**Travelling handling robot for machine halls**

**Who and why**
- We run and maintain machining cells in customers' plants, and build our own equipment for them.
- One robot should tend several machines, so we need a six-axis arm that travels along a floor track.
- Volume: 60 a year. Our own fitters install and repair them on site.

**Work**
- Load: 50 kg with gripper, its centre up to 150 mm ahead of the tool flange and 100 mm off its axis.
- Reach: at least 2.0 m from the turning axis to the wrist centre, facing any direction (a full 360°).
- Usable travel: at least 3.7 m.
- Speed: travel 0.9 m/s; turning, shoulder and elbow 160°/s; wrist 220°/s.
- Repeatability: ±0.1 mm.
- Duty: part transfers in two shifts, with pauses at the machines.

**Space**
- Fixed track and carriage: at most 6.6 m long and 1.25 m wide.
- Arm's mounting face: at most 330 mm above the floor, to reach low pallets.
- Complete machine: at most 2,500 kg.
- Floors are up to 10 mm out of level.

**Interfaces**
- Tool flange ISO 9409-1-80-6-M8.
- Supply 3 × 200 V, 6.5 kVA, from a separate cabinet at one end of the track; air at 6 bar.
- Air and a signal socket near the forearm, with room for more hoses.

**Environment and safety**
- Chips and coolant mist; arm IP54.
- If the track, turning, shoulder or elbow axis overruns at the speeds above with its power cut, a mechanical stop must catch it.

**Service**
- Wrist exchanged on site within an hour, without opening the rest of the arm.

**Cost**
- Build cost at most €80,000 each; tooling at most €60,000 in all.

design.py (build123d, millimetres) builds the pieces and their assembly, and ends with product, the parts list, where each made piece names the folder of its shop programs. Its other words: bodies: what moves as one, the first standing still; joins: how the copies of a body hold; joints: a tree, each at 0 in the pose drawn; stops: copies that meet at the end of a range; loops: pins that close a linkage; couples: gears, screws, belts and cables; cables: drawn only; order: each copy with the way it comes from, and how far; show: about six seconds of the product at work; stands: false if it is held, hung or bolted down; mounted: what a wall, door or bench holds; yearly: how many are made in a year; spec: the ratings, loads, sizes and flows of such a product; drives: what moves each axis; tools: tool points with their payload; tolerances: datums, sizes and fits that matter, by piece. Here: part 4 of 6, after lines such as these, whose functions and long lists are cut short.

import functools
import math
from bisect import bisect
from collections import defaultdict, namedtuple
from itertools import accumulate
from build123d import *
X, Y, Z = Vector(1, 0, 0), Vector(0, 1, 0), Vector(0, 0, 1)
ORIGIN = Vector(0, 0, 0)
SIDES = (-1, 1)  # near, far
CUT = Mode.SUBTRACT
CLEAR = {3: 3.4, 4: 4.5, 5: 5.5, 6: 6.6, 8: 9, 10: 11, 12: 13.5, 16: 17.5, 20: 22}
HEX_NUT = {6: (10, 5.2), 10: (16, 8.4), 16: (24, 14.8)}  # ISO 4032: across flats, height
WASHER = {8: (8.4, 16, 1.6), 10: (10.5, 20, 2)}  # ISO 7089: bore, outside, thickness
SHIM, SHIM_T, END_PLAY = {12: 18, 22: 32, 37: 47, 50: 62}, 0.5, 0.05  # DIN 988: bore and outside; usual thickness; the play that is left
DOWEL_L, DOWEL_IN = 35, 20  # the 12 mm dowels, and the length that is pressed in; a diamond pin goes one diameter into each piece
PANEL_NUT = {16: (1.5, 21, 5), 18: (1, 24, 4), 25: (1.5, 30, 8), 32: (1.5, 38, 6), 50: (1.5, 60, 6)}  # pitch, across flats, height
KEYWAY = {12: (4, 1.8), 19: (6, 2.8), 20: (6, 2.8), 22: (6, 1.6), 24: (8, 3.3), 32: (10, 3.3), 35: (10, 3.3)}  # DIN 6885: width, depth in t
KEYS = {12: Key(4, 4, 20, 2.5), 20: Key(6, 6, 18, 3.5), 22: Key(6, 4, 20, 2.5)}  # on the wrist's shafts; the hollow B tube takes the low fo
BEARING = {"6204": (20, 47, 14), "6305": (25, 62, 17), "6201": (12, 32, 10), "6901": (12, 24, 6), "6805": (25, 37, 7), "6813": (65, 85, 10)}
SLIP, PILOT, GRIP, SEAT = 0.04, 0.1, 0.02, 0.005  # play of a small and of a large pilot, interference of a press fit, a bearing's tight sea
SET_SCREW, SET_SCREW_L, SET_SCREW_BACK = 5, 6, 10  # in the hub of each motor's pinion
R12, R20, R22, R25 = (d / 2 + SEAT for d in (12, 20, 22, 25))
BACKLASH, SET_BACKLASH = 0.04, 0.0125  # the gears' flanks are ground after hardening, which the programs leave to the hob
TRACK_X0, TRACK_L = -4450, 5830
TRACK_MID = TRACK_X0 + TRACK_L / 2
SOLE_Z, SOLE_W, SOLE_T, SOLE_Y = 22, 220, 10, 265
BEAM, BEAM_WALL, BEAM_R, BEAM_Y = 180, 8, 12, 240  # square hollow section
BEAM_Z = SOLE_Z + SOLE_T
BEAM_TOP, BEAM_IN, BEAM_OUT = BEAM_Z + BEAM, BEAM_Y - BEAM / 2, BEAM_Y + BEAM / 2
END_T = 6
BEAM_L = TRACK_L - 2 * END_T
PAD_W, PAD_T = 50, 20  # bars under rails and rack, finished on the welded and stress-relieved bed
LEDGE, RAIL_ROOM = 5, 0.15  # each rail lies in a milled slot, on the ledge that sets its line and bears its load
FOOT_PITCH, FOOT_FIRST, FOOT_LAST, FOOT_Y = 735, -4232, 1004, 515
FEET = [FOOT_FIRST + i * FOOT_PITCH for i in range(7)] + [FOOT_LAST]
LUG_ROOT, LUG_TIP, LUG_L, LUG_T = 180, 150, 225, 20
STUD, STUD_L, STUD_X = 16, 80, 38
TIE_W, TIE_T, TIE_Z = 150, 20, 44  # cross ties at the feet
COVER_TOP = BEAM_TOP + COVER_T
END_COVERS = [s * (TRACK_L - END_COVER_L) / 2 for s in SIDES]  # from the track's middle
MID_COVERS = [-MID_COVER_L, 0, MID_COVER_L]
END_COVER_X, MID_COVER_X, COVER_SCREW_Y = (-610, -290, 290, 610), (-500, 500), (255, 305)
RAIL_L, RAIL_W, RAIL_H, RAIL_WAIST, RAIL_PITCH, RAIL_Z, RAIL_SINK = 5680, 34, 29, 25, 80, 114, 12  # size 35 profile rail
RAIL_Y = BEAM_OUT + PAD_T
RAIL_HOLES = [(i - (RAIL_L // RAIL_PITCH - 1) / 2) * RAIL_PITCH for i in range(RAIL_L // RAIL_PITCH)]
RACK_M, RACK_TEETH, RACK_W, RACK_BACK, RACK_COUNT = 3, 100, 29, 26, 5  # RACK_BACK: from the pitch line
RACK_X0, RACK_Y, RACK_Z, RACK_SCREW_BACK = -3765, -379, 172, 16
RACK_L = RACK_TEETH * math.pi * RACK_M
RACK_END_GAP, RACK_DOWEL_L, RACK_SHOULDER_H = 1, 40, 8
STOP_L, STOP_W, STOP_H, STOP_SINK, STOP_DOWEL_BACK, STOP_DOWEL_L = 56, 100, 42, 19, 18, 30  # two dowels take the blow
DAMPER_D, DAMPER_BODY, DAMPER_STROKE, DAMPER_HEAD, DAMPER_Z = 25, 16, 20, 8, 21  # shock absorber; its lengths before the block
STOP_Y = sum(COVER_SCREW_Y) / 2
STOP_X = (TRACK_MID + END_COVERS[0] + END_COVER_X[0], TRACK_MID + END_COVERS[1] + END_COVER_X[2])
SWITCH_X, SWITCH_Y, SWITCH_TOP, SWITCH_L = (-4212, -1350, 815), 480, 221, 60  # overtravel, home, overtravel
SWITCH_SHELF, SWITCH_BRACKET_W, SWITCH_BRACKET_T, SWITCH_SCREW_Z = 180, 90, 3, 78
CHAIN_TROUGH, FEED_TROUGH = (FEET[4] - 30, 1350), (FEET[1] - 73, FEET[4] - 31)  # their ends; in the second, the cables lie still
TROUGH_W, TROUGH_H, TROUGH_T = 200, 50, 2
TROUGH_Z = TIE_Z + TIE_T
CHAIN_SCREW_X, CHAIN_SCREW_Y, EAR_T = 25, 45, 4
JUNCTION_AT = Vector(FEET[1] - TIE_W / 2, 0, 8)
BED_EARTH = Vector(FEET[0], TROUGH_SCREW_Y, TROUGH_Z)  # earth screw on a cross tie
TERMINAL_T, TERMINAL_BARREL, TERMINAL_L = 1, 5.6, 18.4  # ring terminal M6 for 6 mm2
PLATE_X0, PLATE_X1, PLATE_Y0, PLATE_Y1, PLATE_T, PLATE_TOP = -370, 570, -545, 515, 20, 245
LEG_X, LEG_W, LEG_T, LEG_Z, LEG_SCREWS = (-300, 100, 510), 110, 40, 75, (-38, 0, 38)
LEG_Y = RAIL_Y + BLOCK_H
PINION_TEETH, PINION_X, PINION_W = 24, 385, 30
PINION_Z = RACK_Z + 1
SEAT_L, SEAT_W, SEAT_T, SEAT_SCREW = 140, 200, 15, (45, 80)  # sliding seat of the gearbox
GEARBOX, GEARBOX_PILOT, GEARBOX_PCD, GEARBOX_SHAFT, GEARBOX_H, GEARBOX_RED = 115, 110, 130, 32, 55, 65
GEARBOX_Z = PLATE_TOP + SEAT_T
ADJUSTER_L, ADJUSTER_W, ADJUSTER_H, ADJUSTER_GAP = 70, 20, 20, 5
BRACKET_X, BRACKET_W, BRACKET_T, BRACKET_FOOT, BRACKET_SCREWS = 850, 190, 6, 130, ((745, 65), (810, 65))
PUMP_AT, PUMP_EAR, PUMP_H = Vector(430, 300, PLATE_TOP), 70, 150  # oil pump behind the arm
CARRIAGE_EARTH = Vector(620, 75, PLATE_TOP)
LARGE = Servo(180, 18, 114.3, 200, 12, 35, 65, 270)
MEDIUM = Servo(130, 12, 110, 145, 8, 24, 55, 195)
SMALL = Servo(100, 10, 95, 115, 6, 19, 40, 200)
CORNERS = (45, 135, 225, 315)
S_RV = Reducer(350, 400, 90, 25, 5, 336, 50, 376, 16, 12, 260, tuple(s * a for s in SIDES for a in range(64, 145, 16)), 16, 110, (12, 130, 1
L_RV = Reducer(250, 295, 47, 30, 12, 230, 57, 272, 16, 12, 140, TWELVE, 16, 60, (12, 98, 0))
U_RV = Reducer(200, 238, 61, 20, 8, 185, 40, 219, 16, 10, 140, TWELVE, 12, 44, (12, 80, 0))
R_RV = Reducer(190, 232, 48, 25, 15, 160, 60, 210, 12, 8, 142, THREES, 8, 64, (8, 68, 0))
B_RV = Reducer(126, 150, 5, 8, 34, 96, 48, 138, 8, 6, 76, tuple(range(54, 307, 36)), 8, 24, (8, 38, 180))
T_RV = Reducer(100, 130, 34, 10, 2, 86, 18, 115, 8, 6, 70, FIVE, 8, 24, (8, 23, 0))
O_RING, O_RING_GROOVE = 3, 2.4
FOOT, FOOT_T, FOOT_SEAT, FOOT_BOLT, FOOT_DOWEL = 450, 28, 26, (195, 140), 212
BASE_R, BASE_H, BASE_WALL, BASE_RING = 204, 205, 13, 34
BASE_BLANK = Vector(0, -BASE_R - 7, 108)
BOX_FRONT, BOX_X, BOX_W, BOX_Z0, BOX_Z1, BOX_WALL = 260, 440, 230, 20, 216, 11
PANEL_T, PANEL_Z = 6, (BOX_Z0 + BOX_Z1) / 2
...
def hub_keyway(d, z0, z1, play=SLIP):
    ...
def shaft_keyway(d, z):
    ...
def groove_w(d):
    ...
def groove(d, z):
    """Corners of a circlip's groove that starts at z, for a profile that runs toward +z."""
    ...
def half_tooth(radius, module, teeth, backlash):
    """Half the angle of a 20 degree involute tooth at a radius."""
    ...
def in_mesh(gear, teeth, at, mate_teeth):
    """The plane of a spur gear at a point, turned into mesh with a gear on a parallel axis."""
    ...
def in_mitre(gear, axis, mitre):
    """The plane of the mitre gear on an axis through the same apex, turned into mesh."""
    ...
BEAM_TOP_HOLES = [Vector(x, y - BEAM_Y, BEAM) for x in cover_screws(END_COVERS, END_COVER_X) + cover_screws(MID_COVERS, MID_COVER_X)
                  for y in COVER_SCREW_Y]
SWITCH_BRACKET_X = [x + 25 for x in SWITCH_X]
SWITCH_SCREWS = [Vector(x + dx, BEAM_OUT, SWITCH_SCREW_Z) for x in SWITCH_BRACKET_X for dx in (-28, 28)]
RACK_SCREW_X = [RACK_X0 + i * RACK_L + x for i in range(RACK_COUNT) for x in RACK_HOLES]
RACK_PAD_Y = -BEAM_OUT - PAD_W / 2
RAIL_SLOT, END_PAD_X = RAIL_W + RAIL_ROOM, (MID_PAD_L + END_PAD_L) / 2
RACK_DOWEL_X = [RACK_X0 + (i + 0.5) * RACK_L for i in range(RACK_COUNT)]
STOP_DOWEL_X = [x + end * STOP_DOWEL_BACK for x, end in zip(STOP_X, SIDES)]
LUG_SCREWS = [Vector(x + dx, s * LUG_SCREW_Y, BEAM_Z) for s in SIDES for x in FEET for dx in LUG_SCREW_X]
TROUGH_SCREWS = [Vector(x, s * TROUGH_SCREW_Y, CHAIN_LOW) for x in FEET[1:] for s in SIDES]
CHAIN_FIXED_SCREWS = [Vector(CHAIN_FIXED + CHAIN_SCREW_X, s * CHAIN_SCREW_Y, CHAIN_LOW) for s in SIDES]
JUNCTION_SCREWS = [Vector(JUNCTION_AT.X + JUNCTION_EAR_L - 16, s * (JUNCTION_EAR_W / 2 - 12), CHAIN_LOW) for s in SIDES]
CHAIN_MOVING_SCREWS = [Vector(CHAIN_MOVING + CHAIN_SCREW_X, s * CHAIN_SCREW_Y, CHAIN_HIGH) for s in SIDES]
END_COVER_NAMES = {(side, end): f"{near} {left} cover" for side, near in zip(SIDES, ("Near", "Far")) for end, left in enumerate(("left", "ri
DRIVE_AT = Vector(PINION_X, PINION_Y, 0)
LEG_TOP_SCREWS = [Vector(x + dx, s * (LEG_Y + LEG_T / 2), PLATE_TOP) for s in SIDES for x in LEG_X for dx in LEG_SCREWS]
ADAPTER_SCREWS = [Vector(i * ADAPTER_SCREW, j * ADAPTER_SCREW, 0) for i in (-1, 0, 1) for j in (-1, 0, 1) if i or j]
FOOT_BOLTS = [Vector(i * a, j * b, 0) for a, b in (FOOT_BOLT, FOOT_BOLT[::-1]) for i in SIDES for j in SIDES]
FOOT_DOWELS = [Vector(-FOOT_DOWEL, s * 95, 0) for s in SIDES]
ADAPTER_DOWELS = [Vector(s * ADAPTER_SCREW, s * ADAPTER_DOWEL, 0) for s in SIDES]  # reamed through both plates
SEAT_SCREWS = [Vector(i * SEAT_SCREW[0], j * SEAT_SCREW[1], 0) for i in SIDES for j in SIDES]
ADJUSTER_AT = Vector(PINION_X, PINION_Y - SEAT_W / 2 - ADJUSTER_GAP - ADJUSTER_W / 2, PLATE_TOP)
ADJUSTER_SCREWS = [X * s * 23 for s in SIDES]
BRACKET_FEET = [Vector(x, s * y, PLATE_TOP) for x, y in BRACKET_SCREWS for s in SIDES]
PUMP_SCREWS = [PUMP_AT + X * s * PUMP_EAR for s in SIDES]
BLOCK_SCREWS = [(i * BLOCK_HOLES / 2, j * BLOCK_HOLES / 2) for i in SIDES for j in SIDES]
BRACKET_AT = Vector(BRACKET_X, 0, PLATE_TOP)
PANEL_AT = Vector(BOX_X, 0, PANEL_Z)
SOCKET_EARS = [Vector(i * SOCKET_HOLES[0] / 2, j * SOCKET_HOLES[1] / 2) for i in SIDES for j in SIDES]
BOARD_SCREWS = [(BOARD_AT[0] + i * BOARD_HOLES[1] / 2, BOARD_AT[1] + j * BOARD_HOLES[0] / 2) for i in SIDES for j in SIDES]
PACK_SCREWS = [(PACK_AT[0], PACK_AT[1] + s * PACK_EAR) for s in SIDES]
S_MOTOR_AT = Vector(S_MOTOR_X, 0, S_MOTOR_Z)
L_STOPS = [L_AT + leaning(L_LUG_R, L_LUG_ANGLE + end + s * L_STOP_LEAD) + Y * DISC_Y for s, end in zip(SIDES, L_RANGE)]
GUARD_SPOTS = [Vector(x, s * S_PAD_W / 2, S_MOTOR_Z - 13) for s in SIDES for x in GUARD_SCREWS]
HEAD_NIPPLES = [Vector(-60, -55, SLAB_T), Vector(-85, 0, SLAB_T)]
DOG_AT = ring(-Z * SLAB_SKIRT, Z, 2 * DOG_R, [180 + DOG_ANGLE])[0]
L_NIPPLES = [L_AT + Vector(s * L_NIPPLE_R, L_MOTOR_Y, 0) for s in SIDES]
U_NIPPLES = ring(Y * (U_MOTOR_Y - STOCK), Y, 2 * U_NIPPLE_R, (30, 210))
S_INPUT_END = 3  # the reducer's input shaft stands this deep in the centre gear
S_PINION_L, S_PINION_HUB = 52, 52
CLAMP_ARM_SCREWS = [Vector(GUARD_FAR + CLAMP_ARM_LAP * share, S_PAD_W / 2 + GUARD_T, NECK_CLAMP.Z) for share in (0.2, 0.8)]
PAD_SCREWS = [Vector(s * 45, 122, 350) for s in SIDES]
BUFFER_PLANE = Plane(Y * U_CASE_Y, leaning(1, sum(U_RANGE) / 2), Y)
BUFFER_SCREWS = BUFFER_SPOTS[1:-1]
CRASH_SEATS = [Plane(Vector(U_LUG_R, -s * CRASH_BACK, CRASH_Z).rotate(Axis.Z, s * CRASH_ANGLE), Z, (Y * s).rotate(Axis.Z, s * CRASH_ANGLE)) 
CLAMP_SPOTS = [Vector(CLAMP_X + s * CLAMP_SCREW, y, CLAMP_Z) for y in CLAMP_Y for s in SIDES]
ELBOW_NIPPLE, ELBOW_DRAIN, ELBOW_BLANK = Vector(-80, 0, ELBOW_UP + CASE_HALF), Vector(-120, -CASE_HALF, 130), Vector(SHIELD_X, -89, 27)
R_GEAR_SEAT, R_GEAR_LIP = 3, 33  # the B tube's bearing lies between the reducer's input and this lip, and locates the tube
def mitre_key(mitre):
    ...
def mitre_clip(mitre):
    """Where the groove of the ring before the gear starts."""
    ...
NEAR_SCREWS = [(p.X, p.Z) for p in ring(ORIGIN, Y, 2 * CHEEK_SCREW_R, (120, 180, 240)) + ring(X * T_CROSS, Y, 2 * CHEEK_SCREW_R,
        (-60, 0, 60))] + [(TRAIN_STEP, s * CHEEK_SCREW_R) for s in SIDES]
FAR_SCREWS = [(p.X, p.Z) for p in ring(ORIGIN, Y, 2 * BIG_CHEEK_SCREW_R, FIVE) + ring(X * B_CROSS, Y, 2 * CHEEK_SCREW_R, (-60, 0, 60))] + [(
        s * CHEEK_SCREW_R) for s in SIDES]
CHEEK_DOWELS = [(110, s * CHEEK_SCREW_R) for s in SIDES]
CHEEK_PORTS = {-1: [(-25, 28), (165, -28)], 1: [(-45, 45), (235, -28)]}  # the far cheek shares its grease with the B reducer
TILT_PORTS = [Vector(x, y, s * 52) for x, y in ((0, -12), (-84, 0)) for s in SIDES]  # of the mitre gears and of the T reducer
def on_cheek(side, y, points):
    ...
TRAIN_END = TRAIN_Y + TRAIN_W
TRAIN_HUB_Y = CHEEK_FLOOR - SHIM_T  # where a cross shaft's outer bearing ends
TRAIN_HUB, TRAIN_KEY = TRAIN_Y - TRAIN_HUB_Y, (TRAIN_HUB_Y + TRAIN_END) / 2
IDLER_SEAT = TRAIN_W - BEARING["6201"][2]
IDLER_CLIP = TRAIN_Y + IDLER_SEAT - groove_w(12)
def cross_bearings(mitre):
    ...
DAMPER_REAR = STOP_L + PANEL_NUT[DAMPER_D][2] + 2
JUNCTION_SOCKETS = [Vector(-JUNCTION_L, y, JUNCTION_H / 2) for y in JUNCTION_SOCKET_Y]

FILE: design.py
def make_base_socket():
    with BuildPart() as socket:
        with BuildSketch(Plane.XY.offset(-SOCKET_BACK)):
            RectangleRounded(SOCKET_CUT_OUT[0] - 1, SOCKET_CUT_OUT[1] - 2, 3)
        extrude(amount=SOCKET_BACK)
        with BuildSketch():
            RectangleRounded(*SOCKET_FLANGE, 4)
        extrude(amount=EAR_T)
        slab(oblong(Plane.XY, -20, 20, -58, 58, 5), Z, SOCKET_H)
        bore(SOCKET_EARS, -Z, CLEAR[4], EAR_T)
        outside = LEVER_W / 2 - 1.5
        for end in SIDES:  # each lever has a grip, and two cheeks that hook over the pegs
            block(-outside, outside, end * (LEVER_END - LEVER_T), end * LEVER_END, 22, 38)
            hook = [(36, 9, 3), (50, 9, 5), (LEVER_END, 22), (LEVER_END, 38), (40, 47, 8), (23, 47, 2), (23, PEG_AT[1] + PEG_D / 2),
                    (PEG_AT[0] + PEG_D / 2, PEG_AT[1] + PEG_D / 2, PEG_D / 2), (PEG_AT[0] + PEG_D / 2, 20)]
            for side in SIDES:
                slab(outline(Plane.YZ.offset(side * outside), [(end * y, *rest) for y, *rest in hook]), -X * side, LEVER_T)
            boss(Vector(-LEVER_W / 2, end * LEVER_PIVOT[0], LEVER_PIVOT[1]), X, 8, LEVER_W)
    return socket.part


def make_base_plug():
    with BuildPart() as plug:
        slab(oblong(Plane.XY.offset(SOCKET_H), -21.5, 21.5, -60, 60, 6), Z, 50)
        fillet(plug.edges().group_by(Axis.Z)[-1], 5)
        boss(Z * (SOCKET_H + 50), Z, 38, PLUG_H - SOCKET_H - 50)
        boss([Vector(-LEVER_W / 2, end * PEG_AT[0], PEG_AT[1]) for end in SIDES], X, PEG_D, LEVER_W)
    return plug.part


def make_battery_pack():
    with BuildPart() as pack:
        block(-20, 20, -18, 18, 0, 20, 3)
        slab(oblong(Plane.XY, -PACK_EAR - 5, PACK_EAR + 5, -6, 6, 3), Z, 2)
        bore([X * s * PACK_EAR for s in SIDES], -Z, CLEAR[4], 2)
    return pack.part


def make_standoff(d, across_flats, length):
    with BuildPart() as standoff:
        hexagon(across_flats, 0, length, turn=30)
        boss(ORIGIN, -Z, d, PANEL_T)
        bore(Z * length, Z, d, 2 * d)
    return standoff.part


def make_mitre_gear(mitre):
    """Its apex is the origin and a tooth lies on +x."""
    radius, virtual, slant = MITRE_M * mitre.teeth / 2, mitre.teeth * math.sqrt(2), math.sqrt(0.5)
    flank = [radius / slant + MITRE_M * k for k in (-1.25, -0.5, 0.25, 1)]
    rays = []
    for i in range(mitre.teeth):
        for side in SIDES:
            for r in flank[::-side]:
                angle = 2 * math.pi * i / mitre.teeth + side * half_tooth(r, MITRE_M, virtual, SET_BACKLASH) / slant
                rays.append(Vector(r * slant * math.cos(angle), r * slant * math.sin(angle), 2 * radius - r * slant))
    heel = radius + MITRE_M
    with BuildPart() as gear:
        add(Solid.make_loft([Wire.make_polygon([p * (z / p.Z) for p in rays]) for z in (mitre.toe, heel)], True))
        turned([(radius + 1, 0), (40, 0), (40, heel + 1), (radius - 3, heel + 1), (radius + 1, radius - 1)], mode=CUT)
        boss(Z * heel, Z, mitre.hub, mitre.back - heel)
        bore(Z * mitre.back, Z, mitre.bore, mitre.back)
        hub_keyway(mitre.bore, 0, mitre.back)
    return gear.part


# A servo's mounting face is z = 0, its shaft points to -z and its sockets to +y.
def servo_ends(servo):
    """Where stator and brake end."""
    return round(0.6 * servo.length), round(0.84 * servo.length)


def servo_sockets(servo):
    """Mouths of the power socket and of the encoder socket."""
    return Vector(0, 0.5 * servo.frame + 32, servo_ends(servo)[0] - 22), Vector(0, 0.3 * servo.frame + 28, servo.length - 16)


def octagon(half, z):
    with BuildSketch(Plane.XY.offset(z)) as shape:
        RegularPolygon(half, 8, major_radius=False, rotation=22.5)
        fillet(shape.vertices(), half / 5)
    return shape.sketch


def make_stator(servo):
    half, end = servo.frame / 2, servo_ends(servo)[0]
    with BuildPart() as stator:
        slab(oblong(Plane.XY, -half, half, -half, half, 0.16 * half), Z, servo.flange)
        slab(octagon(half - 2, servo.flange), Z, end - servo.flange)
        turned([(0, -3), (servo.pilot / 2, -3, -0.5), (servo.pilot / 2, 0), (0, 0)])
        boss(servo_sockets(servo)[0], -Y, 14 + servo.frame / 8, 36)
        bore(ring(Z * servo.flange, Z, servo.pcd, CORNERS), Z, CLEAR[servo.screw], servo.flange)
        bore(Z * end, Z, servo.shaft + 0.1, end + 3)
        bore(Z * (end - 12), Z, 1.15 * half + 1, end - servo.flange - 18)  # the rotor's room
    return stator.part


def make_rotor(servo):
    (end, brake), (width, depth) = servo_ends(servo), KEYWAY[servo.shaft]
    r, core = servo.shaft / 2, 0.575 * servo.frame / 2
    with BuildPart() as rotor:
        turned([(0, -servo.shaft_l), (r, -servo.shaft_l, -1), (r, servo.flange + 6.1), (core, servo.flange + 6.1), (core, end - 12.1),
                (r, end - 12.1), (r, brake + 10), (0, brake + 10)])
        block(0, r + depth - 0.3, -width / 2, width / 2, 3 - servo.shaft_l, -10)  # key
        if servo is SMALL:
            bore(-Z * servo.shaft_l, -Z, *CENTRE_THREAD)
    return rotor.part


def make_brake(servo):
    end, brake = servo_ends(servo)
    with BuildPart() as housing:
        slab(octagon(servo.frame / 2 - 5, end), Z, brake - end)
        fillet(housing.edges().group_by(Axis.Z)[-1], 5)
        bore(Z * brake, Z, servo.shaft + 1, brake - end)
    return housing.part


def make_encoder(servo):
    brake, r = servo_ends(servo)[1], 0.3 * servo.frame
    with BuildPart() as encoder:
        turned([(servo.shaft / 2 + 0.5, brake), (r, brake), (r, servo.length, 6), (0, servo.length), (0, brake + 11),
                (servo.shaft / 2 + 0.5, brake + 11)])
        boss(servo_sockets(servo)[1], -Y, 18, 32)
    return encoder.part


# The planetary gearbox stands on z = 0 with its output downward.
GEARBOX_TOP = GEARBOX_H + GEARBOX_RED
GEARBOX_TIP = PINION_Z + 1 - GEARBOX_Z


def make_gearbox_case():
    with BuildPart() as case:
        slab(oblong(Plane.XY, -GEARBOX / 2, GEARBOX / 2, -GEARBOX / 2, GEARBOX / 2, 8), Z, GEARBOX_H)
        turned([(0, -12), (GEARBOX_PILOT / 2, -12, -1), (GEARBOX_PILOT / 2, 0), (0, 0)])
        turned([(0, -12), (22.55, -12), (22.55, 10), (38, 10), (38, GEARBOX_H - 8), (22.5, GEARBOX_H - 8), (22.5, GEARBOX_H), (0, GEARBOX_H)],
               mode=CUT)
        bore(ring(ORIGIN, Z, GEARBOX_PCD, CORNERS), -Z, 8, 16)
    return case.part


def make_gearbox_adapter():
    half = MEDIUM.frame / 2
    with BuildPart() as adapter:
        slab(oblong(Plane.XY.offset(GEARBOX_H), -half, half, -half, half, 6), Z, GEARBOX_RED)
        bore(Z * GEARBOX_TOP, Z, MEDIUM.pilot + PILOT, 5, lead=1)
        bore(Z * GEARBOX_TOP, Z, 60, GEARBOX_RED)
        bore(ring(Z * GEARBOX_TOP, Z, MEDIUM.pcd, CORNERS), Z, MEDIUM.screw, 16)
    return adapter.part


def make_gearbox_output():
    r, shoulder, (width, depth) = GEARBOX_SHAFT / 2, PINION_Z + PINION_W - GEARBOX_Z, KEYWAY[GEARBOX_SHAFT]
    with BuildPart() as output:
        turned([(0, GEARBOX_TIP), (r, GEARBOX_TIP, -1), (r, shoulder), (22.5, shoulder), (22.5, 10.1), (37.5, 10.1), (37.5, 38), (0, 38)])
        block(0, r + depth - 0.3, -width / 2, width / 2, GEARBOX_TIP + 2, shoulder - 2)  # key
        bore(Z * GEARBOX_TIP, -Z, 12, 28)
    return output.part


def make_gearbox_input():
    top = GEARBOX_TOP - 8
    with BuildPart() as hub:
        turned([(0, 38.1), (30, 38.1), (30, GEARBOX_H - 8.1), (22.45, GEARBOX_H - 8.1), (22.45, top), (0, top)])
        bore(Z * top, Z, MEDIUM.shaft + SLIP, MEDIUM.shaft_l - 6, lead=0.5)
        hub_keyway(MEDIUM.shaft, top - MEDIUM.shaft_l + 6, top)
    return hub.part


# A reducer's flange has its rear face on z = 0, and its output looks toward +z.
def carrier(reducer, play):
    r, z0, z1 = min(reducer.out_d, round(0.86 * reducer.body)) / 2 + play, -reducer.rear, reducer.thick + reducer.front
    low, high = z0 + 0.4 * (z1 - z0) - play, z1 - 0.2 * (z1 - z0) + play
    return [(r, low), (r + 3, low), (r + 3, high), (r, high)]


def carrier_rear(reducer):
    """The bend reducer is open at its rear, where its output screws go in."""
    return -reducer.rear if reducer is B_RV else 5 - reducer.rear


def o_ring_z(reducer):
    return reducer.thick + 7 if reducer is B_RV else -10


def make_reducer_case(reducer):
    r, end, room, z = reducer.body / 2, reducer.thick + reducer.front, carrier(reducer, 0.05), o_ring_z(reducer)
    with BuildPart() as case:
        turned([(0, -reducer.rear), (r, -reducer.rear, -1), (r, 0), (reducer.flange / 2, 0), (reducer.flange / 2, reducer.thick, -1),
                (r, reducer.thick), (r, end, -1), (0, end)])
        turned([(0, carrier_rear(reducer) - 0.5), (room[0][0], carrier_rear(reducer) - 0.5), *room, (room[0][0], end), (0, end)], mode=CUT)
        turned([(r - O_RING_GROOVE, z - 2), (r, z - 2), (r, z + 2), (r - O_RING_GROOVE, z + 2)], mode=CUT)
        bore(-Z * reducer.rear, -Z, reducer.input_d + 1, 5)
        bore(ring(Z * reducer.thick, Z, reducer.pcd, reducer.count), Z, CLEAR[reducer.screw], reducer.thick)
    return case.part


def input_collar(reducer, play):
    r, z = reducer.input_d / 2 + play, carrier_rear(reducer) + 8
    return [(r, z - play), (r + 3, z - play), (r + 3, z + 10 + play), (r, z + 10 + play)]


def input_end(reducer):
    return max(reducer.thick, input_collar(reducer, 1)[-1][1])


OUTPUT_THREAD = {S_RV: 25, L_RV: 23, U_RV: 23, R_RV: 17, T_RV: 15}
B_BOLT_SEAT = 4
BORED_THROUGH = S_RV, R_RV, T_RV  # through T's output an anvil backs the input while bearing and gear are pressed on; the tool flange shuts it


def make_reducer_output(reducer):
    side, rear, face, end = carrier(reducer, 0), carrier_rear(reducer), reducer.out_z, reducer.thick + reducer.front + 0.5
    neck = [(side[0][0], end), (reducer.out_d / 2, end)] if reducer.out_d / 2 > side[0][0] else []
    room, floor = input_collar(reducer, 0.05), face if reducer in BORED_THROUGH else input_end(reducer) + 1
    bolts = ring(Z * face, Z, reducer.out_pcd, reducer.out_angles)
    with BuildPart() as output:
        turned([(0, rear), (side[0][0], rear), *side, *neck, (reducer.out_d / 2, face, -0.5), (0, face)])
        turned([(0, rear), (room[0][0], rear), *room, (room[0][0], floor), (0, floor)], mode=CUT)
        pin_hole(clocking(reducer, Plane.XY.offset(face)), Z, reducer.dowel[0])
        if reducer is R_RV:
            bore(Z * face, Z, R_SPIGOT, 5, lead=0.5)
        if reducer is B_RV:
            counterbored([Vector(p.X, p.Y, rear) for p in bolts], -Z, reducer.out_screw, face - rear, B_BOLT_SEAT - rear)
            bore(Z * rear, -Z, TRAIN_HUB_D + 2, B_CASE_Y - TRAIN_HUB_Y - rear + 0.5)
        else:
            bore(bolts, Z, reducer.out_screw, OUTPUT_THREAD[reducer])
    return output.part


S_INPUT_TOP, R_INPUT_END = S_RV.out_z + S_GEAR_Z + S_INPUT_END, CASE_FRONT - W_PLANES["R"] - R_GEAR_SEAT


def make_hollow_input(reducer, hole, z0, z1, taps, way, thread):
    """Carries a gear on one end face."""
    with BuildPart() as shaft:
        turned([(hole / 2, z0), (reducer.input_d / 2, z0, -0.5), *input_collar(reducer, 0), (reducer.input_d / 2, z1, -0.5), (hole / 2, z1)])
        bore(taps, way, thread, 12)
    return shaft.part


S_INPUT_TAPS, R_INPUT_TAPS = ring(Z * S_INPUT_TOP, Z, S_GEAR_PCD, 6), ring(Z * R_INPUT_END, Z, R_GEAR_PCD, 4)


def make_motor_input(reducer, servo):
    """Takes the motor's keyed shaft."""
    mouth = -reducer.rear - 14
    with BuildPart() as shaft:
        turned([(0, mouth), (reducer.input_d / 2, mouth, -1), *input_collar(reducer, 0), (reducer.input_d / 2, reducer.thick), (0, reducer.thick)])
        bore(Z * mouth, -Z, servo.shaft + SLIP, 52, lead=1)
        hub_keyway(servo.shaft, mouth, mouth + 52)
    return shaft.part


def make_stub_input(reducer, stub, d, key):
    """Ends in a keyed stub for a wrist gear. stub: its corners, up to the shoulder."""
    with BuildPart() as shaft:
        turned([(0, stub[0][1]), *stub, (reducer.input_d / 2, stub[-1][1]), *input_collar(reducer, 0), (reducer.input_d / 2, input_end(reducer)),
                (0, input_end(reducer))])
        shaft_keyway(d, key)
    return shaft.part


def make_b_input():
    end = B_CASE_Y - TRAIN_END
    return make_stub_input(B_RV, [(R20, end - 3, -0.5), *groove(20, end - groove_w(20)), (R20, B_CASE_Y - TRAIN_HUB_Y)], 20, B_CASE_Y - TRAIN_KEY)


T_INPUT_BEARING = T_GEARS.back + SHIM_T


def make_t_input():
    stub = [(R12, T_GEARS.toe - 3, -0.5), *groove(12, mitre_clip(T_GEARS)), (R12, T_INPUT_BEARING), (R20, T_INPUT_BEARING, -0.5),
            (R20, T_INPUT_BEARING + BEARING[T_GEARS.bearing][2])]
    return make_stub_input(T_RV, [(r, z - T_SEAT, *size) for r, z, *size in stub], 12, mitre_key(T_GEARS) - T_SEAT)


# ================================================================ where each copy goes, in the order of assembly
# Gear rooms are packed with grease, each joint that leaves one has a shaft seal, the flat faces that close them get liquid gasket,
# keyed gears and pressed pins get retaining compound, and the thread lock also seals the threads that go through a wall
PLACES, BODIES, JOINS, STANDARD = defaultdict(list), defaultdict(list), [], {}


def at(*origin):
    return Plane(Vector(*origin), X, Z)


def fit(name, body, planes, join=None, to=None):
    """Puts a copy of a piece on each plane and returns the copies' names."""
    names = []
    for plane in planes if isinstance(planes, list) else [planes]:
        PLACES[name].append(plane.location)
        names.append(f"{name}-{len(PLACES[name])}")
    BODIES[body] += names
    JOINS.extend([copy, to, join] for copy in names if join)
    return names


def put(names, way=None, travel=0):
    return {"put": names, "from": list(way), "travel": travel} if way else {"put": names}


def group(name, steps, way, travel):
    return [{"group": name, "steps": steps}, put([f"@{name}"], way, travel)]


def screws(d, length, body, points, way, origin=ORIGIN, kind="Cap", lock="thread lock"):
    """points: where the heads bear, from origin; way: the side that the driver comes from."""
    name = f"{kind} screw M{d}x{length}"
    STANDARD[name] = f"ISO4762 M{d}x{length} class 12.9, {lock}" if kind == "Cap" else f"ISO7380 M{d}x{length} class 10.9, {lock}"
    return put(fit(name, body, [facing(origin + p, way) for p in points]), way, length + d)


def one_by_one(step):
    return [{**step, "put": [copy]} for copy in step["put"]]


def bearing(size, plane, inner, outer, shaft=None, housing=None):
    """inner, outer: the bodies that its rings turn with; shaft, housing: the copies that they are pressed to."""
    return (fit(f"Bearing {size} inner", inner, plane, shaft and "press", shaft)
            + fit(f"Bearing {size} outer", outer, plane, housing and "press", housing))


def key(body, shaft, d, z):
    size = KEYS[d]
    seat = Plane(shaft.offset(z).origin + shaft.x_dir * (d / 2 - size.seat), shaft.z_dir, shaft.x_dir)
    return put(fit(f"Key {size.w}x{size.h}", body, seat), shaft.x_dir, 5)


def shim(hole, body, plane, way, travel):
    return put(fit(f"Shim ring {hole}", body, plane), way, travel)


def dowels(body, points, way, into):
    """points: the mouths of the holes that they are pressed into."""
    return put(fit(f"Dowel 12x{DOWEL_L}", body, [facing(p - way * DOWEL_IN, way) for p in points], "press", into), way, DOWEL_IN + 5)


def diamond_pin(d, body, point, way, into, locator):
    """point: the mouth of the hole that it is pressed into; locator: the middle of the pilot or dowel that it goes with."""
    return put(fit(f"Diamond pin {d}", body, facing(point - way * d, way, locator - point), "press", into), way, d + 5)


def plugs(body, points, way):
    return put(fit("Grease plug", body, [facing(p, way) for p in points]), way, 15)


def clamp_halves(body, plane):
    up = plane.z_dir
    return [put(fit("Conduit clamp", body, half), up, 30) for half in (plane, Plane(plane.offset(CLAMP_H).origin, plane.x_dir, -up))]


def clamp(body, plane, nuts=0):
    """A pair of clamp halves and their screws. nuts: the thickness of the sheet that they pass, if they end in nuts."""
    up, holes = plane.z_dir, [plane.origin + plane.x_dir * s * CLAMP_SCREW for s in SIDES]
    steps = [*clamp_halves(body, plane), screws(6, 60, body, holes, up, up * (CLAMP_H - CLAMP_SINK))]
    return steps + ([put(fit("Nut M6", body, [facing(p - up * nuts, -up) for p in holes]), -up, 10)] if nuts else [])


def circlip(d, body, plane, way, travel):
    return put(fit(f"Circlip {d}", body, plane.offset(0.05)), way, travel)


def stop_pin(body, point, casting, stop=STOP, way=Y):
    plane = facing(point, way)
    pin = fit(f"{stop.name} pin", body, plane, "press", casting)
    return group(pin[0].lower(), [put(pin), put(fit(f"{stop.name} sleeve", body, plane), -way, stop.deep + SLEEVE_L + 5)], way, stop.deep + 5)


def connectors(body, points, way):
    """Upright sockets with their plugs and screws."""
    sockets = [facing(p, way) for p in points]
    return [*[put(fit("Base socket", body, socket) + fit("Base plug", body, socket), way, 25) for socket in sockets],
            screws(4, 10, body, [socket.from_local_coords(p + Z * EAR_T) for socket in sockets for p in SOCKET_EARS], way)]


def earth(body, point):
    """An earth lead's terminal under a screw of its own, on a spot that is left unpainted."""
    return [put(fit("Ring terminal", body, at(point)), Z, 10), screws(6, 12, body, [point], Z, Z * TERMINAL_T)]


SERVOS = {"track": MEDIUM, "S": LARGE, "L": LARGE, "U": MEDIUM, "R": SMALL, "B": SMALL, "T": SMALL}
SIZE_NAME = {LARGE: "Large", MEDIUM: "Medium", SMALL: "Small"}
MOTOR_SCREW = {LARGE: 35, MEDIUM: 25, SMALL: 20}
MOTOR_PLANES = {
    "track": Plane(DRIVE_AT + Z * (GEARBOX_Z + GEARBOX_TOP), X, Z),
    "S": Plane(HEAD_AT + S_MOTOR_AT, Y, Z),
    "L": Plane(ARM_AT + Y * L_MOTOR_Y, -X, -Y),
    "U": Plane(ELBOW_AT + Y * U_MOTOR_Y, -Z, -Y),
    **{axis: Plane(ROLL_AT + Vector(CASE_REAR + MOTOR_PLATE_T, *W_MOTORS[axis]), x_dir, X) for axis, x_dir in (("R", -Y), ("B", Y), ("T", Y))}}
MOTOR_COPIES = {}


def motor(axis, body, key_way, pinion=None):
    """Steps that fit an axis' servo, with its pinion (name, plane, length) fixed on first."""
    servo, plane = SERVOS[axis], MOTOR_PLANES[axis]
    size = SIZE_NAME[servo]
    parts = [fit(f"{size} {part}", body, plane)[0] for part in ("stator", "brake", "encoder")]
    parts += fit(f"{size} rotor", f"{axis} motor", Plane(plane.origin, key_way, plane.z_dir))
    MOTOR_COPIES[axis] = [parts[0], parts[-1]]
    bolts = screws(servo.screw, MOTOR_SCREW[servo], body, ring(plane.offset(servo.flange).origin, plane.z_dir, servo.pcd, CORNERS), plane.z_dir)
    if not pinion:
        return [put(parts, plane.z_dir, 90), bolts]
    (name, hub, length), rotor, out = pinion, f"{axis} motor", -plane.z_dir
    wheel = fit(name, rotor, hub)
    if axis in NOSED:
        seat, end = (hub.offset(x - W_PLANES[axis]) for x in (W_NOSE_X, W_NOSE_END))
        fixed = [*group(name, [put(wheel), put(bearing("6201", seat, rotor, body, wheel[0]), out, 20), circlip(12, rotor, seat.offset(-groove_w(12)), out, 8)],
                        out, servo.shaft_l + 5),
                 screws(CENTRE_THREAD[0], 75, rotor, [end.origin], out)]
    else:
        seat = facing(hub.from_local_coords((-servo.shaft / 2 - SET_SCREW_L, 0, length - SET_SCREW_BACK)), -hub.x_dir, hub.z_dir)
        fixed = [put(wheel, out, servo.shaft_l + 5), put(fit("Set screw", rotor, seat), seat.z_dir, 15)]
    return [*group(rotor, [put(parts), *fixed], plane.z_dir, 120), bolts]


REDUCERS = {"S": S_RV, "L": L_RV, "U": U_RV, "R": R_RV, "B": B_RV, "T": T_RV}
CASE_SCREW = {"S": 45, "L": 50, "U": 40, "R": 40, "B": 20, "T": 25}
REDUCER_PLANES = {
    "S": at(BASE_AT + Z * BASE_H),
    "L": facing(ARM_AT + Y * DISC_Y, Y),
    "U": facing(ELBOW_AT + Y * U_CASE_Y, Y),
    "R": facing(ROLL_AT + X * CASE_FRONT, -X),
    "B": Plane(WRIST_AT + Y * B_CASE_Y, -X, -Y),
    "T": facing(WRIST_AT - X * T_SEAT, -X)}


def link(name, body, plane, *axes):
    """Steps that lay a link on the press and fit the pins that clock it to these axes' reducers, whose bearings thus take no pressing."""
    copy = fit(name, body, plane)
    faces = {REDUCERS[axis]: REDUCER_PLANES[axis].offset(REDUCERS[axis].out_z) for axis in axes}
    return [put(copy), *[diamond_pin(size.dowel[0], body, clocking(size, face), -face.z_dir, copy[0], face.origin) for size, face in faces.items()]]


def reducer(axis, case, output, driven, key_way, extra=lambda: []):
    """Steps that seal a reducer, push it into its bore and screw its flange down. case, output, driven: the bodies of its three parts."""
    size, plane = REDUCERS[axis], REDUCER_PLANES[axis]
    way = -plane.z_dir if axis == "B" else plane.z_dir
    parts = fit(f"{axis} reducer case", case, plane) + fit(f"{axis} reducer output", output, plane) + fit(f"{axis} reducer input", driven,
            Plane(plane.origin, key_way, plane.z_dir))
    seal = {"put": fit(f"{axis} O-ring", case, plane.offset(o_ring_z(size))), "in_place": "opened"}
    heads = ring(plane.offset(0 if axis == "B" else size.thick).origin, way, size.pcd, size.count)
    return [*group(f"{axis} reducer", [put(parts), seal, *extra()], way, 190), screws(size.screw, CASE_SCREW[axis], case, heads, way)]


def track_steps():
    steps, beams = [], {-1: "Near beam-1", 1: "Far beam-1"}
    turn = lambda side, *origin: Plane(Vector(*origin), X * side, Z)
    steps += [put(fit("Far beam", "bed", turn(1, TRACK_MID, BEAM_Y, BEAM_Z))),
              put(fit("Cross tie", "bed", [at(x, 0, TIE_Z) for x in FEET], "weld", beams[1]), -Y, 20),
              put(fit("Near beam", "bed", turn(-1, TRACK_MID, -BEAM_Y, BEAM_Z)), -Y, 20)]
    JOINS.extend([tie, beams[-1], "weld"] for tie in BODIES["bed"] if tie.startswith("Cross tie"))
    for side, beam in beams.items():
        out, pad = Y * side, Vector(TRACK_MID, side * BEAM_OUT, RAIL_Z + RAIL_ROOM / 2)
        sole = fit("Sole plate", "bed", facing(Vector(TRACK_MID, side * SOLE_Y, SOLE_Z + SOLE_T * (side < 0)), Z * side), "weld", beam)
        lugs = fit("Foot lug", "bed", [turn(side, x, side * BEAM_OUT, BEAM_Z) for x in FEET], "weld", beam)
        JOINS.extend([lug, sole[0], "weld"] for lug in lugs)
        steps += [put(sole, -Z, 20), put(lugs, out, 60),
                  screws(8, 20, "bed", [p for p in LUG_SCREWS if p.Y * side > 0], Z, Z * (LUG_T - 9)),
                  put(fit("Rail pad", "bed", facing(pad, out), "weld", beam), out, 20),
                  put(fit("End rail pad", "bed", [facing(pad + X * end * END_PAD_X, out, X * end) for end in SIDES], "weld", beam), out, 20)]
        steps += [put(fit("End plate", "bed", Plane((TRACK_MID + end * (BEAM_L + END_T) / 2 - side * END_T / 2, 0, BEAM_Z), out, X * side), "weld",
                          beam), X * end, 20) for end in SIDES]
    steps.append(put(fit("Rack pad", "bed", at(TRACK_MID, RACK_PAD_Y, RACK_Z - PAD_T), "weld", beams[-1]), -Y, 20))
    steps.append(put(fit("Rack shoulder", "bed", at(RACK_X0 + RACK_COUNT * RACK_L / 2, RACK_Y + RACK_BACK, RACK_Z), "weld", beams[-1]), -Y, 60))

    for side in SIDES:
        rail = facing(Vector(TRACK_MID, side * RAIL_Y, RAIL_Z), Y * side)
        steps += [put(fit("Guide rail", "bed", rail), Y * side, 40),
                  screws(8, 35, "bed", [Vector(x, 0, RAIL_ROOM / 2) for x in RAIL_HOLES], Y * side, rail.offset(RAIL_H - RAIL_SINK).origin)]
    steps += [put(fit("Switch bracket", "bed", [at(x, 0, 0) for x in SWITCH_BRACKET_X]), Y, 240),
              screws(6, 12, "bed", SWITCH_SCREWS, Y, Y * SWITCH_BRACKET_T, "Button")]

    feet = [Vector(x, side * FOOT_Y, 0) for side in SIDES for x in FEET]
    studs = [p + X * s * STUD_X for p in feet for s in SIDES]
    steps += group("feet", [put(fit("Floor plate", "bed", [at(p) for p in feet])),
                            put(fit("Levelling stud", "bed", [at(p + Z * STUD_L) for p in studs]), Z, 20),
                            put(fit("Nut M16", "bed", [at(p + Z * (BEAM_Z - HEX_NUT[STUD][1])) for p in studs]), Z, 60)], -Z, 45)
    steps.append(put(fit("Nut M16", "bed", [at(p + Z * (BEAM_Z + LUG_T)) for p in studs]), Z, 25))

    steps += [put(fit("Rack", "bed", at(RACK_X0 + i * RACK_L, RACK_Y, RACK_Z)), Z, 50) for i in range(RACK_COUNT)]
    steps += [screws(8, 35, "bed", [Vector(x, RACK_Y + RACK_SCREW_BACK, RACK_Z + RACK_W - 9) for x in RACK_SCREW_X], Z),
              put(fit("Dowel 8x40", "bed", [at(x, RACK_Y + RACK_SCREW_BACK, RACK_Z + RACK_W - RACK_DOWEL_L) for x in RACK_DOWEL_X], "press", "Rack pad-1"), Z, 45),
              put(fit("Chain trough", "bed", at(CHAIN_TROUGH[0], 0, TROUGH_Z)), Z, 160),
              put(fit("Feed trough", "bed", at(FEED_TROUGH[0], 0, TROUGH_Z)), Z, 160),
              screws(6, 16, "bed", TROUGH_SCREWS, Z, kind="Button"),
              *group("junction box", [put(fit("Junction box", "bed", at(JUNCTION_AT))),
                                      *connectors("bed", [JUNCTION_AT + p for p in JUNCTION_SOCKETS], -X)], Z, 220),
              *through_bolts("bed", JUNCTION_SCREWS, TROUGH_T),
              *earth("bed", BED_EARTH)]

    switches = [Vector(x, SWITCH_Y, 0) for x in SWITCH_X]
    steps += group("switches", [put(fit("Proximity switch", "bed", [at(p + Z * SWITCH_TOP) for p in switches])),
                                put(fit("Switch nut", "bed", [at(p + Z * SWITCH_SHELF) for p in switches]), -Z, 30)], Z, 40)
    steps.append(put(fit("Switch nut", "bed", [at(p + Z * (SWITCH_SHELF - SWITCH_BRACKET_T - PANEL_NUT[18][2])) for p in switches]), -Z, 25))

    steps += [put(fit(name, "bed", turn(side, TRACK_MID + END_COVERS[end], 0, BEAM_TOP)), Z, 160) for (side, end), name in END_COVER_NAMES.items()]
    steps.append(put(fit("Middle cover", "bed", [turn(side, TRACK_MID + x, 0, BEAM_TOP) for side in SIDES for x in MID_COVERS]), Z, 160))
    steps += [put(fit("Dowel 10x30", "bed", [at(x, side * y, BEAM_TOP - BEAM_WALL) for x in STOP_DOWEL_X for y in COVER_SCREW_Y], "press", beam), Z, 15)
              for side, beam in beams.items()]
    holes = [Vector(TRACK_MID + p.X, side * (BEAM_Y + p.Y), COVER_TOP) for side in SIDES for p in BEAM_TOP_HOLES]
    stops = [Plane((x, side * STOP_Y, COVER_TOP), -X * end, Z) for x, end in zip(STOP_X, SIDES) for side in SIDES]
    steps += [screws(8, 12, "bed", [p for p in holes if p.X not in STOP_X], Z, kind="Button"),
              put(fit("End stop", "bed", stops), Z, 30),
              screws(8, 35, "bed", [p for p in holes if p.X in STOP_X], Z, Z * (STOP_H - STOP_SINK))]
    for seat in [facing(stop.from_local_coords((STOP_L / 2, 0, DAMPER_Z)), stop.x_dir) for stop in stops]:
        steps += group(f"shock absorber {len(PLACES['Shock absorber']) + 1}",
                       [put(fit("Shock absorber", "bed", seat)), put(fit("Lock nut", "bed", seat), -seat.z_dir, DAMPER_REAR + 10)], seat.z_dir, DAMPER_REAR + 5)
        steps.append(put(fit("Lock nut", "bed", seat.offset(-STOP_L - PANEL_NUT[DAMPER_D][2])), -seat.z_dir, 15))
    return steps


def through_bolts(body, points, plate):
    """Screws and nuts that hold a bought part's ears on a plate."""
    return [screws(10, 20, body, points, Z, Z * EAR_T), put(fit("Nut M10", body, [facing(p - Z * plate, -Z) for p in points]), -Z, 15)]


PINION_PLANE = Plane(DRIVE_AT + Z * PINION_Z, Y.rotate(Axis.Z, 360 / PINION_TEETH * ((PINION_X - RACK_X0) / (math.pi * RACK_M) % 1)), Z)

def carriage_steps():
    on, steps = "carriage", []
    for side in SIDES:
        out = Y * side
        steps += [put(fit("Guide block", on, facing(Vector(x, side * RAIL_Y, RAIL_Z), out)), X, TRACK_X0 + TRACK_L - x) for x in LEG_X]
        steps += [put(fit("Carriage leg", on, [Plane((x, side * LEG_Y, LEG_Z), X * side, Z) for x in LEG_X]), out, 20),
                  screws(8, 40, on, [Vector(x + dx, side * (LEG_Y + LEG_T - 10), RAIL_Z + dz) for x in LEG_X for dx, dz in BLOCK_SCREWS], out)]
    # Both plates take their dowels on the press, before they go onto the legs.
    steps += [*group("carriage plate", [put(fit("Carriage plate", on, at(0, 0, PLATE_TOP - PLATE_T))),
                                        dowels(on, [p + Z * PLATE_TOP for p in ADAPTER_DOWELS], Z, "Carriage plate-1")], Z, 40),
              screws(12, 30, on, LEG_TOP_SCREWS, Z, -Z * 12),
              *group("adapter plate", [put(fit("Adapter plate", on, at(0, 0, PLATE_TOP))),
                                       dowels(on, [BASE_AT + p for p in FOOT_DOWELS], Z, "Adapter plate-1")], Z, 20),
              screws(16, 50, on, ADAPTER_SCREWS, Z, BASE_AT - Z * 18)]

    box = at(DRIVE_AT + Z * GEARBOX_Z)
    steps += group("track drive", [
        put(fit("Gearbox case", on, box) + fit("Gearbox adapter", on, box) + fit("Gearbox input", "track motor", box)
            + fit("Gearbox output", "track pinion", Plane(box.origin, PINION_PLANE.x_dir, Z))),
        put(fit("Drive seat", on, box.offset(-SEAT_T)), -Z, 100),
        screws(8, 20, on, ring(box.offset(9 - SEAT_T).origin, Z, GEARBOX_PCD, CORNERS), -Z),
        put(fit("Track pinion", "track pinion", PINION_PLANE), -Z, 40),
        put(fit("Pinion washer", "track pinion", PINION_PLANE.offset(-6)), -Z, 10),
        screws(12, 30, "track pinion", [PINION_PLANE.offset(-6).origin], -Z)], Z, 110)
    lock = ADJUSTER_AT + Vector(0, -ADJUSTER_W / 2, ADJUSTER_H / 2)
    steps += [put(fit("Washer M10", on, [at(box.origin + p) for p in SEAT_SCREWS]), Z, 10),
              screws(10, 35, on, SEAT_SCREWS, Z, box.origin + Z * WASHER[10][2]),
              *motor("track", on, X),
              put(fit("Adjuster block", on, at(ADJUSTER_AT)), Z, 20),
              screws(8, 35, on, ADJUSTER_SCREWS, Z, ADJUSTER_AT + Z * ADJUSTER_H),
              *group("adjuster", [put(fit("Adjuster bolt", on, facing(lock - Y * (35 - ADJUSTER_W - ADJUSTER_GAP), -Y))),
                                  put(fit("Nut M10", on, facing(lock, -Y)), Y, 40)], -Y, 40),
              put(fit("Oil pump", on, at(PUMP_AT)), Z, 20),
              screws(8, 20, on, PUMP_SCREWS, Z, Z * EAR_T),
              *earth(on, CARRIAGE_EARTH),
              *group("chain bracket", [put(fit("Chain bracket", on, at(BRACKET_AT))),
                                       put(fit("Bracket gusset", on, facing(BRACKET_AT + Vector(-BRACKET_T / 2, BRACKET_T / 2, BRACKET_T), -Y),
                                               "weld", "Chain bracket-1"), Z - X, 20)], Z, 20),
              screws(8, 20, on, BRACKET_FEET, Z, Z * BRACKET_T),
              {"put": fit("Chain run", "bed", at(ORIGIN)) + fit("Chain bend", on, at(ORIGIN)), "in_place": "threaded"},  # it is laid into the trough
              *through_bolts("bed", CHAIN_FIXED_SCREWS, TROUGH_T),
              *through_bolts(on, CHAIN_MOVING_SCREWS, BRACKET_T)]
    return steps


PANEL_PLANE = facing(BASE_AT + PANEL_AT, X)
BOARD_PLANE = Plane(PANEL_PLANE.from_local_coords((*BOARD_AT, -STANDOFF)), -Z, -X)
SLIDER_AT = BASE_AT + ROD_AT
CENTRE_GEAR_PLANE = at(HEAD_AT + Z * S_GEAR_Z)
S_PINION_PLANE = in_mesh(CENTRE_GEAR_PLANE, S_GEAR_TEETH, CENTRE_GEAR_PLANE.origin + X * S_MOTOR_X, S_PINION_TEETH)


def base_steps():
    on, panel = "carriage", lambda points, z: [PANEL_PLANE.from_local_coords((u, v, z)) for u, v in points]
    relief = -RELIEF_BACK - PANEL_T
    return [put(fit("Base", on, at(BASE_AT)), Z, 40),
            screws(20, 60, on, FOOT_BOLTS, Z, BASE_AT + Z * FOOT_SEAT),
            put(fit("Blanking plug", on, facing(BASE_AT + BASE_BLANK, -Y)), -Y, 15),
            put(fit("Stop slider", "S stop", at(SLIDER_AT)), Z, 60),
            put(fit("Crash tube", on, [facing(SLIDER_AT + Y * s * ROD_LUG_Y, -Y * s) for s in SIDES], "glue", "Stop rod-1"), Z, 60),
            put(fit("Stop rod", on, facing(SLIDER_AT - Y * ROD_L / 2, Y), "press", "Base-1"), Y, ROD_L + 5),
            put(fit("Air union", on, [facing(BASE_AT + p, Y) for p in BOX_UNIONS]), Y, 45),
            {"put": fit("Union nut", on, [facing(BASE_AT + p - Y * BOX_WALL, -Y) for p in BOX_UNIONS]), "path": [list(-Y * 30), list(Z * 10), list(X * 100)]},
            *group("panel", [put(fit("Connector panel", on, PANEL_PLANE)),
                             *connectors(on, panel([(y, 0) for y in SOCKET_Y], PANEL_T), X),
                             put(fit("Standoff", on, [facing(p, -X) for p in panel(BOARD_SCREWS, 0)]), -X, 10),
                             put(fit("Battery board", on, BOARD_PLANE), -X, 10),
                             screws(3, 6, on, panel(BOARD_SCREWS, -STANDOFF - BOARD_T), -X),
                             put(fit("Battery pack", on, facing(*panel([PACK_AT], 0), -X, Z)), -X, 10),
                             screws(4, 8, on, panel(PACK_SCREWS, -2), -X, lock="nylon patch"),
                             put(fit("Relief post", on, [facing(p, -X) for p in panel(RELIEF_POSTS, 0)]), -X, 10),
                             put(fit("Relief plate", on, PANEL_PLANE.offset(relief)), -X, 10),
                             screws(6, 16, on, panel(RELIEF_POSTS, relief), -X),
                             put(fit("Relief grommet", on, facing(*panel([(0, RELIEF_Z - PANEL_Z)], relief), -X), "press", "Relief plate-1"), -X, 20)],
                   X, RELIEF_BACK + 20),
            screws(6, 16, on, panel(PANEL_SCREWS, PANEL_T), X) | {"travel": 160},
            *reducer("S", on, "head", "S input", X),
            put(fit("Centre gear", "S input", CENTRE_GEAR_PLANE), Z, 20),
            screws(6, 25, "S input", ring(Z * (S_GEAR_W - 7), Z, S_GEAR_PCD, 6), Z, CENTRE_GEAR_PLANE.origin),
            put(fit("Lip seal", "S input", CENTRE_GEAR_PLANE.offset(S_GEAR_W - S_SEAL[2] - 1), "press", "Centre gear-1"), Z, 15)]


def guard_steps():
    on, start = "head", facing(HEAD_AT + START_CLAMP, Y, Z)
    lower, *rest = clamp(on, start, GUARD_T)
    return [put(fit("Motor guard", on, at(HEAD_AT))),
            lower, put(fit("Conduit end", on, facing(start.offset(CLAMP_H / 2).origin, X, Z), "clamp", lower["put"][0]), Y, 30), *rest,
            *group("clamp arm", [put(fit("Clamp arm", on, facing(HEAD_AT + NECK_CLAMP + Y * CLAMP_ARM_T, -Y))),
                                 *clamp(on, facing(HEAD_AT + NECK_CLAMP, -Y))], Z, 200),
            screws(6, 8, on, CLAMP_ARM_SCREWS, Y, HEAD_AT, "Button"),
            *clamp(on, facing(HEAD_AT + GUARD_CLAMP, X), GUARD_T)]  # free for a conduit of the user's


def head_steps():
    on = "head"
    return [*group("head", [*link("Head", on, at(HEAD_AT), "S"),
                            *stop_pin(on, HEAD_AT + DOG_AT, "Head-1", way=-Z),
                            *[step for p in L_STOPS for step in stop_pin(on, HEAD_AT + p, "Head-1", L_STOP)],
                            put(fit("Cable tube", on, at(HEAD_AT + Z * (TUBE_TOP - TUBE_L)), "press", "Head-1"), Z, TUBE_L + 5)], Z, TUBE_L),
            screws(16, 65, on, ring(Z * SLAB_SEAT, Z, S_RV.out_pcd, S_RV.out_angles), Z, HEAD_AT),
            put(fit("Tube plug", on, at(HEAD_AT + Z * (TUBE_TOP + 4)), "press", "Cable tube-1"), Z, 20),
            put(fit("Grease nipple", on, [at(HEAD_AT + p) for p in HEAD_NIPPLES]), Z, 10),
            *motor("S", on, S_PINION_PLANE.x_dir, ("S pinion", S_PINION_PLANE, S_PINION_L)),
            *group("guard", guard_steps(), Z, 420),
            *[screws(8, 16, on, [p for p in GUARD_SPOTS if p.Y * s > 0], Y * s, HEAD_AT + Y * s * GUARD_T, "Button") for s in SIDES],
            *reducer("L", on, "lower arm", "L motor", Z),
            *motor("L", on, Z),
            put(fit("Grease nipple", on, [facing(HEAD_AT + p, -Y) for p in L_NIPPLES]), -Y, 10)]


def hub_steps(number):
    """Screws a hub of the lower arm to its reducer, and closes it."""
    (z, seat, size), on = HUBS[number], "lower arm"
    lid = facing(ARM_AT + Vector(0, HUB_FAR, z), Y)
    parts = [put(fit("Hub lid", on, lid))]
    if number == 0:
        hood = put(fit("Harness hood", on, at(lid.offset(LID_T).origin), "weld", "Hub lid-1"), Y, 50)
        parts = [{"group": "hooded lid", "steps": [*parts, hood]}, put(["@hooded lid"])]
    parts += [put(fit("Conduit gland", on, lid.offset(LID_T)), Y, 20), put(fit("Gland nut", on, facing(lid.origin, -Y)), -Y, 15)]
    return [screws(size.out_screw, 45, on, ring(Vector(0, seat + HUB_FLOOR, z), Y, size.out_pcd, size.out_angles), Y, ARM_AT),
            *group(f"hub lid {number + 1}", parts, Y, 40),
            *one_by_one(screws(6, 12, on, ring(lid.offset(LID_T).origin, Y, LID_PCD, LID_ANGLES), Y))]


def lower_arm_steps():
    """The bar goes in through the shoulder's hub, and two screws draw it onto its bosses from outside."""
    on, bar = "lower arm", facing(ARM_AT + Vector(0, BAR_Y, PAD_SCREWS[0].Z), Y)
    return [*link("Lower arm", on, at(ARM_AT), "L", "U"),
            {"group": "harness bar", "steps": [put(fit("Harness bar", on, bar)), put(fit("Harness clip", on, bar.offset(BAR_T)), Y, 10),
                                               screws(6, 8, on, [bar.from_local_coords((CLIP_SCREW, 0, BAR_T + CLIP_LEGS))], Y, kind="Button")]},
            {"put": ["@harness bar"], "path": [list(move) for move in (-Z * 40, -Y * 8, Z * (40 - PAD_SCREWS[0].Z), Y * 100)]},
            screws(6, 40, on, PAD_SCREWS, -Y, ARM_AT, "Button")]


def elbow_steps():
    on, front = "elbow", PANEL_X - FITTING_PLATE_T / 2
    fittings = [ELBOW_AT + Vector(front, y, z) for y, z in FITTINGS]
    socket, buffer = ELBOW_AT + Vector(front, *USER_SOCKET), Plane(Pos(ELBOW_AT) * BUFFER_PLANE.location)
    elements = [put(fit("Crash element", on, seat), seat.z_dir, 15) for seat in [Plane(buffer.location * p.location) for p in CRASH_SEATS]]
    return [*group("elbow", [put(fit("Elbow", on, at(ELBOW_AT))),
                             *reducer("U", on, "lower arm", "U motor", Z),
                             *group("buffer", [put(fit("Buffer block", on, buffer)), *elements], Y, 40),
                             screws(12, 45, on, [buffer.from_local_coords(p) for p in BUFFER_SCREWS], Y, Y * (BUFFER_T - BUFFER_SINK))], -Y, 60),
            *hub_steps(1),
            *motor("U", on, Z),
            put(fit("Grease nipple", on, [facing(ELBOW_AT + p, -Y) for p in U_NIPPLES]), -Y, 10),
            put(fit("Grease nipple", on, at(ELBOW_AT + ELBOW_NIPPLE)), Z, 10),
            plugs(on, [ELBOW_AT + ELBOW_DRAIN], -Y),
            put(fit("Blanking plug", on, facing(ELBOW_AT + ELBOW_BLANK, -X)), -X, 15),
            *[step for y in CLAMP_Y for step in clamp_halves(on, at(ELBOW_AT + Vector(CLAMP_X, y, CLAMP_Z)))],
            put(fit("Clamp bridge", on, at(ELBOW_AT + Vector(CLAMP_X, 0, CLAMP_Z + CLAMP_H))), Z, 10),
            screws(6, 75, on, CLAMP_SPOTS, Z, ELBOW_AT + Z * (CLAMP_H + BRIDGE_T)),
            put(fit("Fitting plate", on, at(ELBOW_AT)), -Y, 20),
            screws(6, 12, on, [Vector(x, PANEL_Y0 - FITTING_PLATE_T, z) for x, z in FITTING_SCREWS], -Y, ELBOW_AT),
            put(fit("Air union", on, [facing(p, -X) for p in fittings]) + fit("User socket", on, facing(socket, -X)), -X, 45),
            put(fit("Union nut", on, [facing(p + X * FITTING_PLATE_T, X) for p in fittings]) + fit("Socket nut", on,
                    facing(socket + X * FITTING_PLATE_T, X)), X, 40)]


W_GEARS = {axis: Plane(ROLL_AT + X * x, Z, X) for axis, x in W_PLANES.items()}
W_PINIONS = {axis: in_mesh(gear, W_TEETH[axis][1], gear.origin + Vector(0, *W_MOTORS[axis]), W_TEETH[axis][0]) for axis, gear in W_GEARS.items()}
B_TUBE_PLANE, T_SHAFT_PLANE = (Plane(WRIST_AT + X * x, Z, X) for x in (B_CROSS, T_CROSS))


def train(cross, count):
    """The planes of a row of spur gears from a cross shaft to the bend axis."""
    gears = [cross.offset(TRAIN_Y)]
    for _ in range(count):
        gears.append(in_mesh(gears[-1], TRAIN_TEETH, gears[-1].origin - X * TRAIN_STEP, TRAIN_TEETH))
    return gears


B_TRAIN, T_TRAIN = train(in_mitre(B_TUBE_PLANE, Y, B_GEARS), 3), train(in_mitre(T_SHAFT_PLANE, -Y, T_GEARS), 2)
T_MITRE = in_mitre(T_TRAIN[-1].offset(-TRAIN_Y), -X, T_GEARS)
BEARING_SHIM = {outside: hole for hole, outside in SHIM.items()}


def mitre_steps(mitre, body, plane, shaft, travel=30):
    """Keys a mitre gear to its shaft, presses it on and fits the ring before it."""
    way = -plane.z_dir
    return [key(body, plane, mitre.bore, mitre_key(mitre)), put(fit(mitre.name, body, plane, "press", shaft), way, travel),
            circlip(mitre.bore, body, plane.offset(mitre_clip(mitre)), way, travel - 20)]


def cross_shaft_steps(name, gear, on, mitre=T_GEARS, screw_length=10):
    """A cross shaft with its bearings, shims and mitre gear, and the ring that holds it in."""
    plane, hole = gear.offset(-TRAIN_Y), BEARING_SHIM[BEARING[mitre.bearing][1]]
    shaft_name, ring_name = ("Cross shaft", "Bearing retainer") if mitre is T_GEARS else ("B cross shaft", "B bearing retainer")
    out, shaft = plane.z_dir, fit(shaft_name, name, plane)[0]
    inner, outer = (bearing(mitre.bearing, plane.offset(z), name, on, shaft) for z in cross_bearings(mitre))
    ring_plane = facing(plane.offset(CHEEK_FLOOR).origin, out)
    return [*group(name, [put([shaft]), put(inner, -out, 45), put(outer, out, 45), shim(hole, on, plane.offset(mitre.back - SHIM_T), -out, 30),
                          *mitre_steps(mitre, name, plane, shaft)], out, 100),
            shim(hole, on, plane.offset(TRAIN_HUB_Y), out, 30),
            put(fit(ring_name, on, ring_plane), out, 30),
            screws(4, screw_length, on, ring(ring_plane.offset(RETAINER_T).origin, Y, mitre.pcd, CORNERS), out)]


def train_gear_steps(shaft, gear, body):
    """shaft: the body and the copy that carry it."""
    plane, (shaft_body, copy) = gear.offset(-TRAIN_Y), shaft
    return [key(shaft_body, plane, 20, TRAIN_KEY), put(fit("Train gear", body, gear, body == shaft_body and "glue", copy), gear.z_dir, 30),
            circlip(20, shaft_body, plane.offset(TRAIN_END), gear.z_dir, 8)]


def cheek_cover_steps(side, idlers):
    name, out, on = f"{'Near' if side < 0 else 'Far'} cheek cover", Y * side, "forearm"
    steps = [put(fit(name, on, facing(WRIST_AT + out * CHEEK_OUT, out)))]
    for body_name, gear in idlers.items():
        plane = gear.offset(-TRAIN_Y)
        pin, wheel = fit("Idler pin", on, plane, "press", f"{name}-1")[0], fit("Idler gear", body_name, gear)[0]
        steps += [put([pin], -out, 15),
                  *group(body_name, [put([wheel]), put(bearing("6201", gear.offset(IDLER_SEAT), on, body_name, housing=wheel), out, 15)], -out, 20),
                  circlip(12, on, plane.offset(IDLER_CLIP), -out, 8)]
    return [put(fit("Dowel 4x14", on, [facing(WRIST_AT + p, out) for p in on_cheek(side, CHEEK_OUT - 7, CHEEK_DOWELS)], "press", "Fork-1"), out, 12),
            *group(name, steps, out, 30),
            screws(4, 16, on, on_cheek(side, CHEEK_OUT + CHEEK_COVER, FAR_SCREWS if side > 0 else NEAR_SCREWS), out, WRIST_AT, "Button"),
            plugs(on, [WRIST_AT + p for p in on_cheek(side, CHEEK_OUT + CHEEK_COVER, CHEEK_PORTS[side])], out)]


def tilting_steps():
    on, flange = "wrist", REDUCER_PLANES["T"].offset(T_RV.out_z)
    mitre = lambda: [put(bearing(T_GEARS.bearing, T_MITRE.offset(T_INPUT_BEARING), "T input", on, "T reducer input-1"), X, 45),
                     shim(12, "T input", T_MITRE.offset(T_GEARS.back), X, 30), *mitre_steps(T_GEARS, "T input", T_MITRE, "T reducer input-1")]
    return [*link("Tilting body", on, at(WRIST_AT), "B"),
            *[plugs(on, [WRIST_AT + p - Z * s * 3 for p in TILT_PORTS if p.Z * s > 0], Z * s) for s in SIDES],
            *reducer("T", on, "flange", "T input", T_MITRE.x_dir, mitre),
            *group("tool flange", link("Tool flange", "flange", flange, "T"), -X, 15),
            screws(8, 25, "flange", [flange.from_local_coords(p) for p in ring(Z * (FLANGE_T - 10), Z, T_RV.out_pcd, T_RV.out_angles)], -X)]
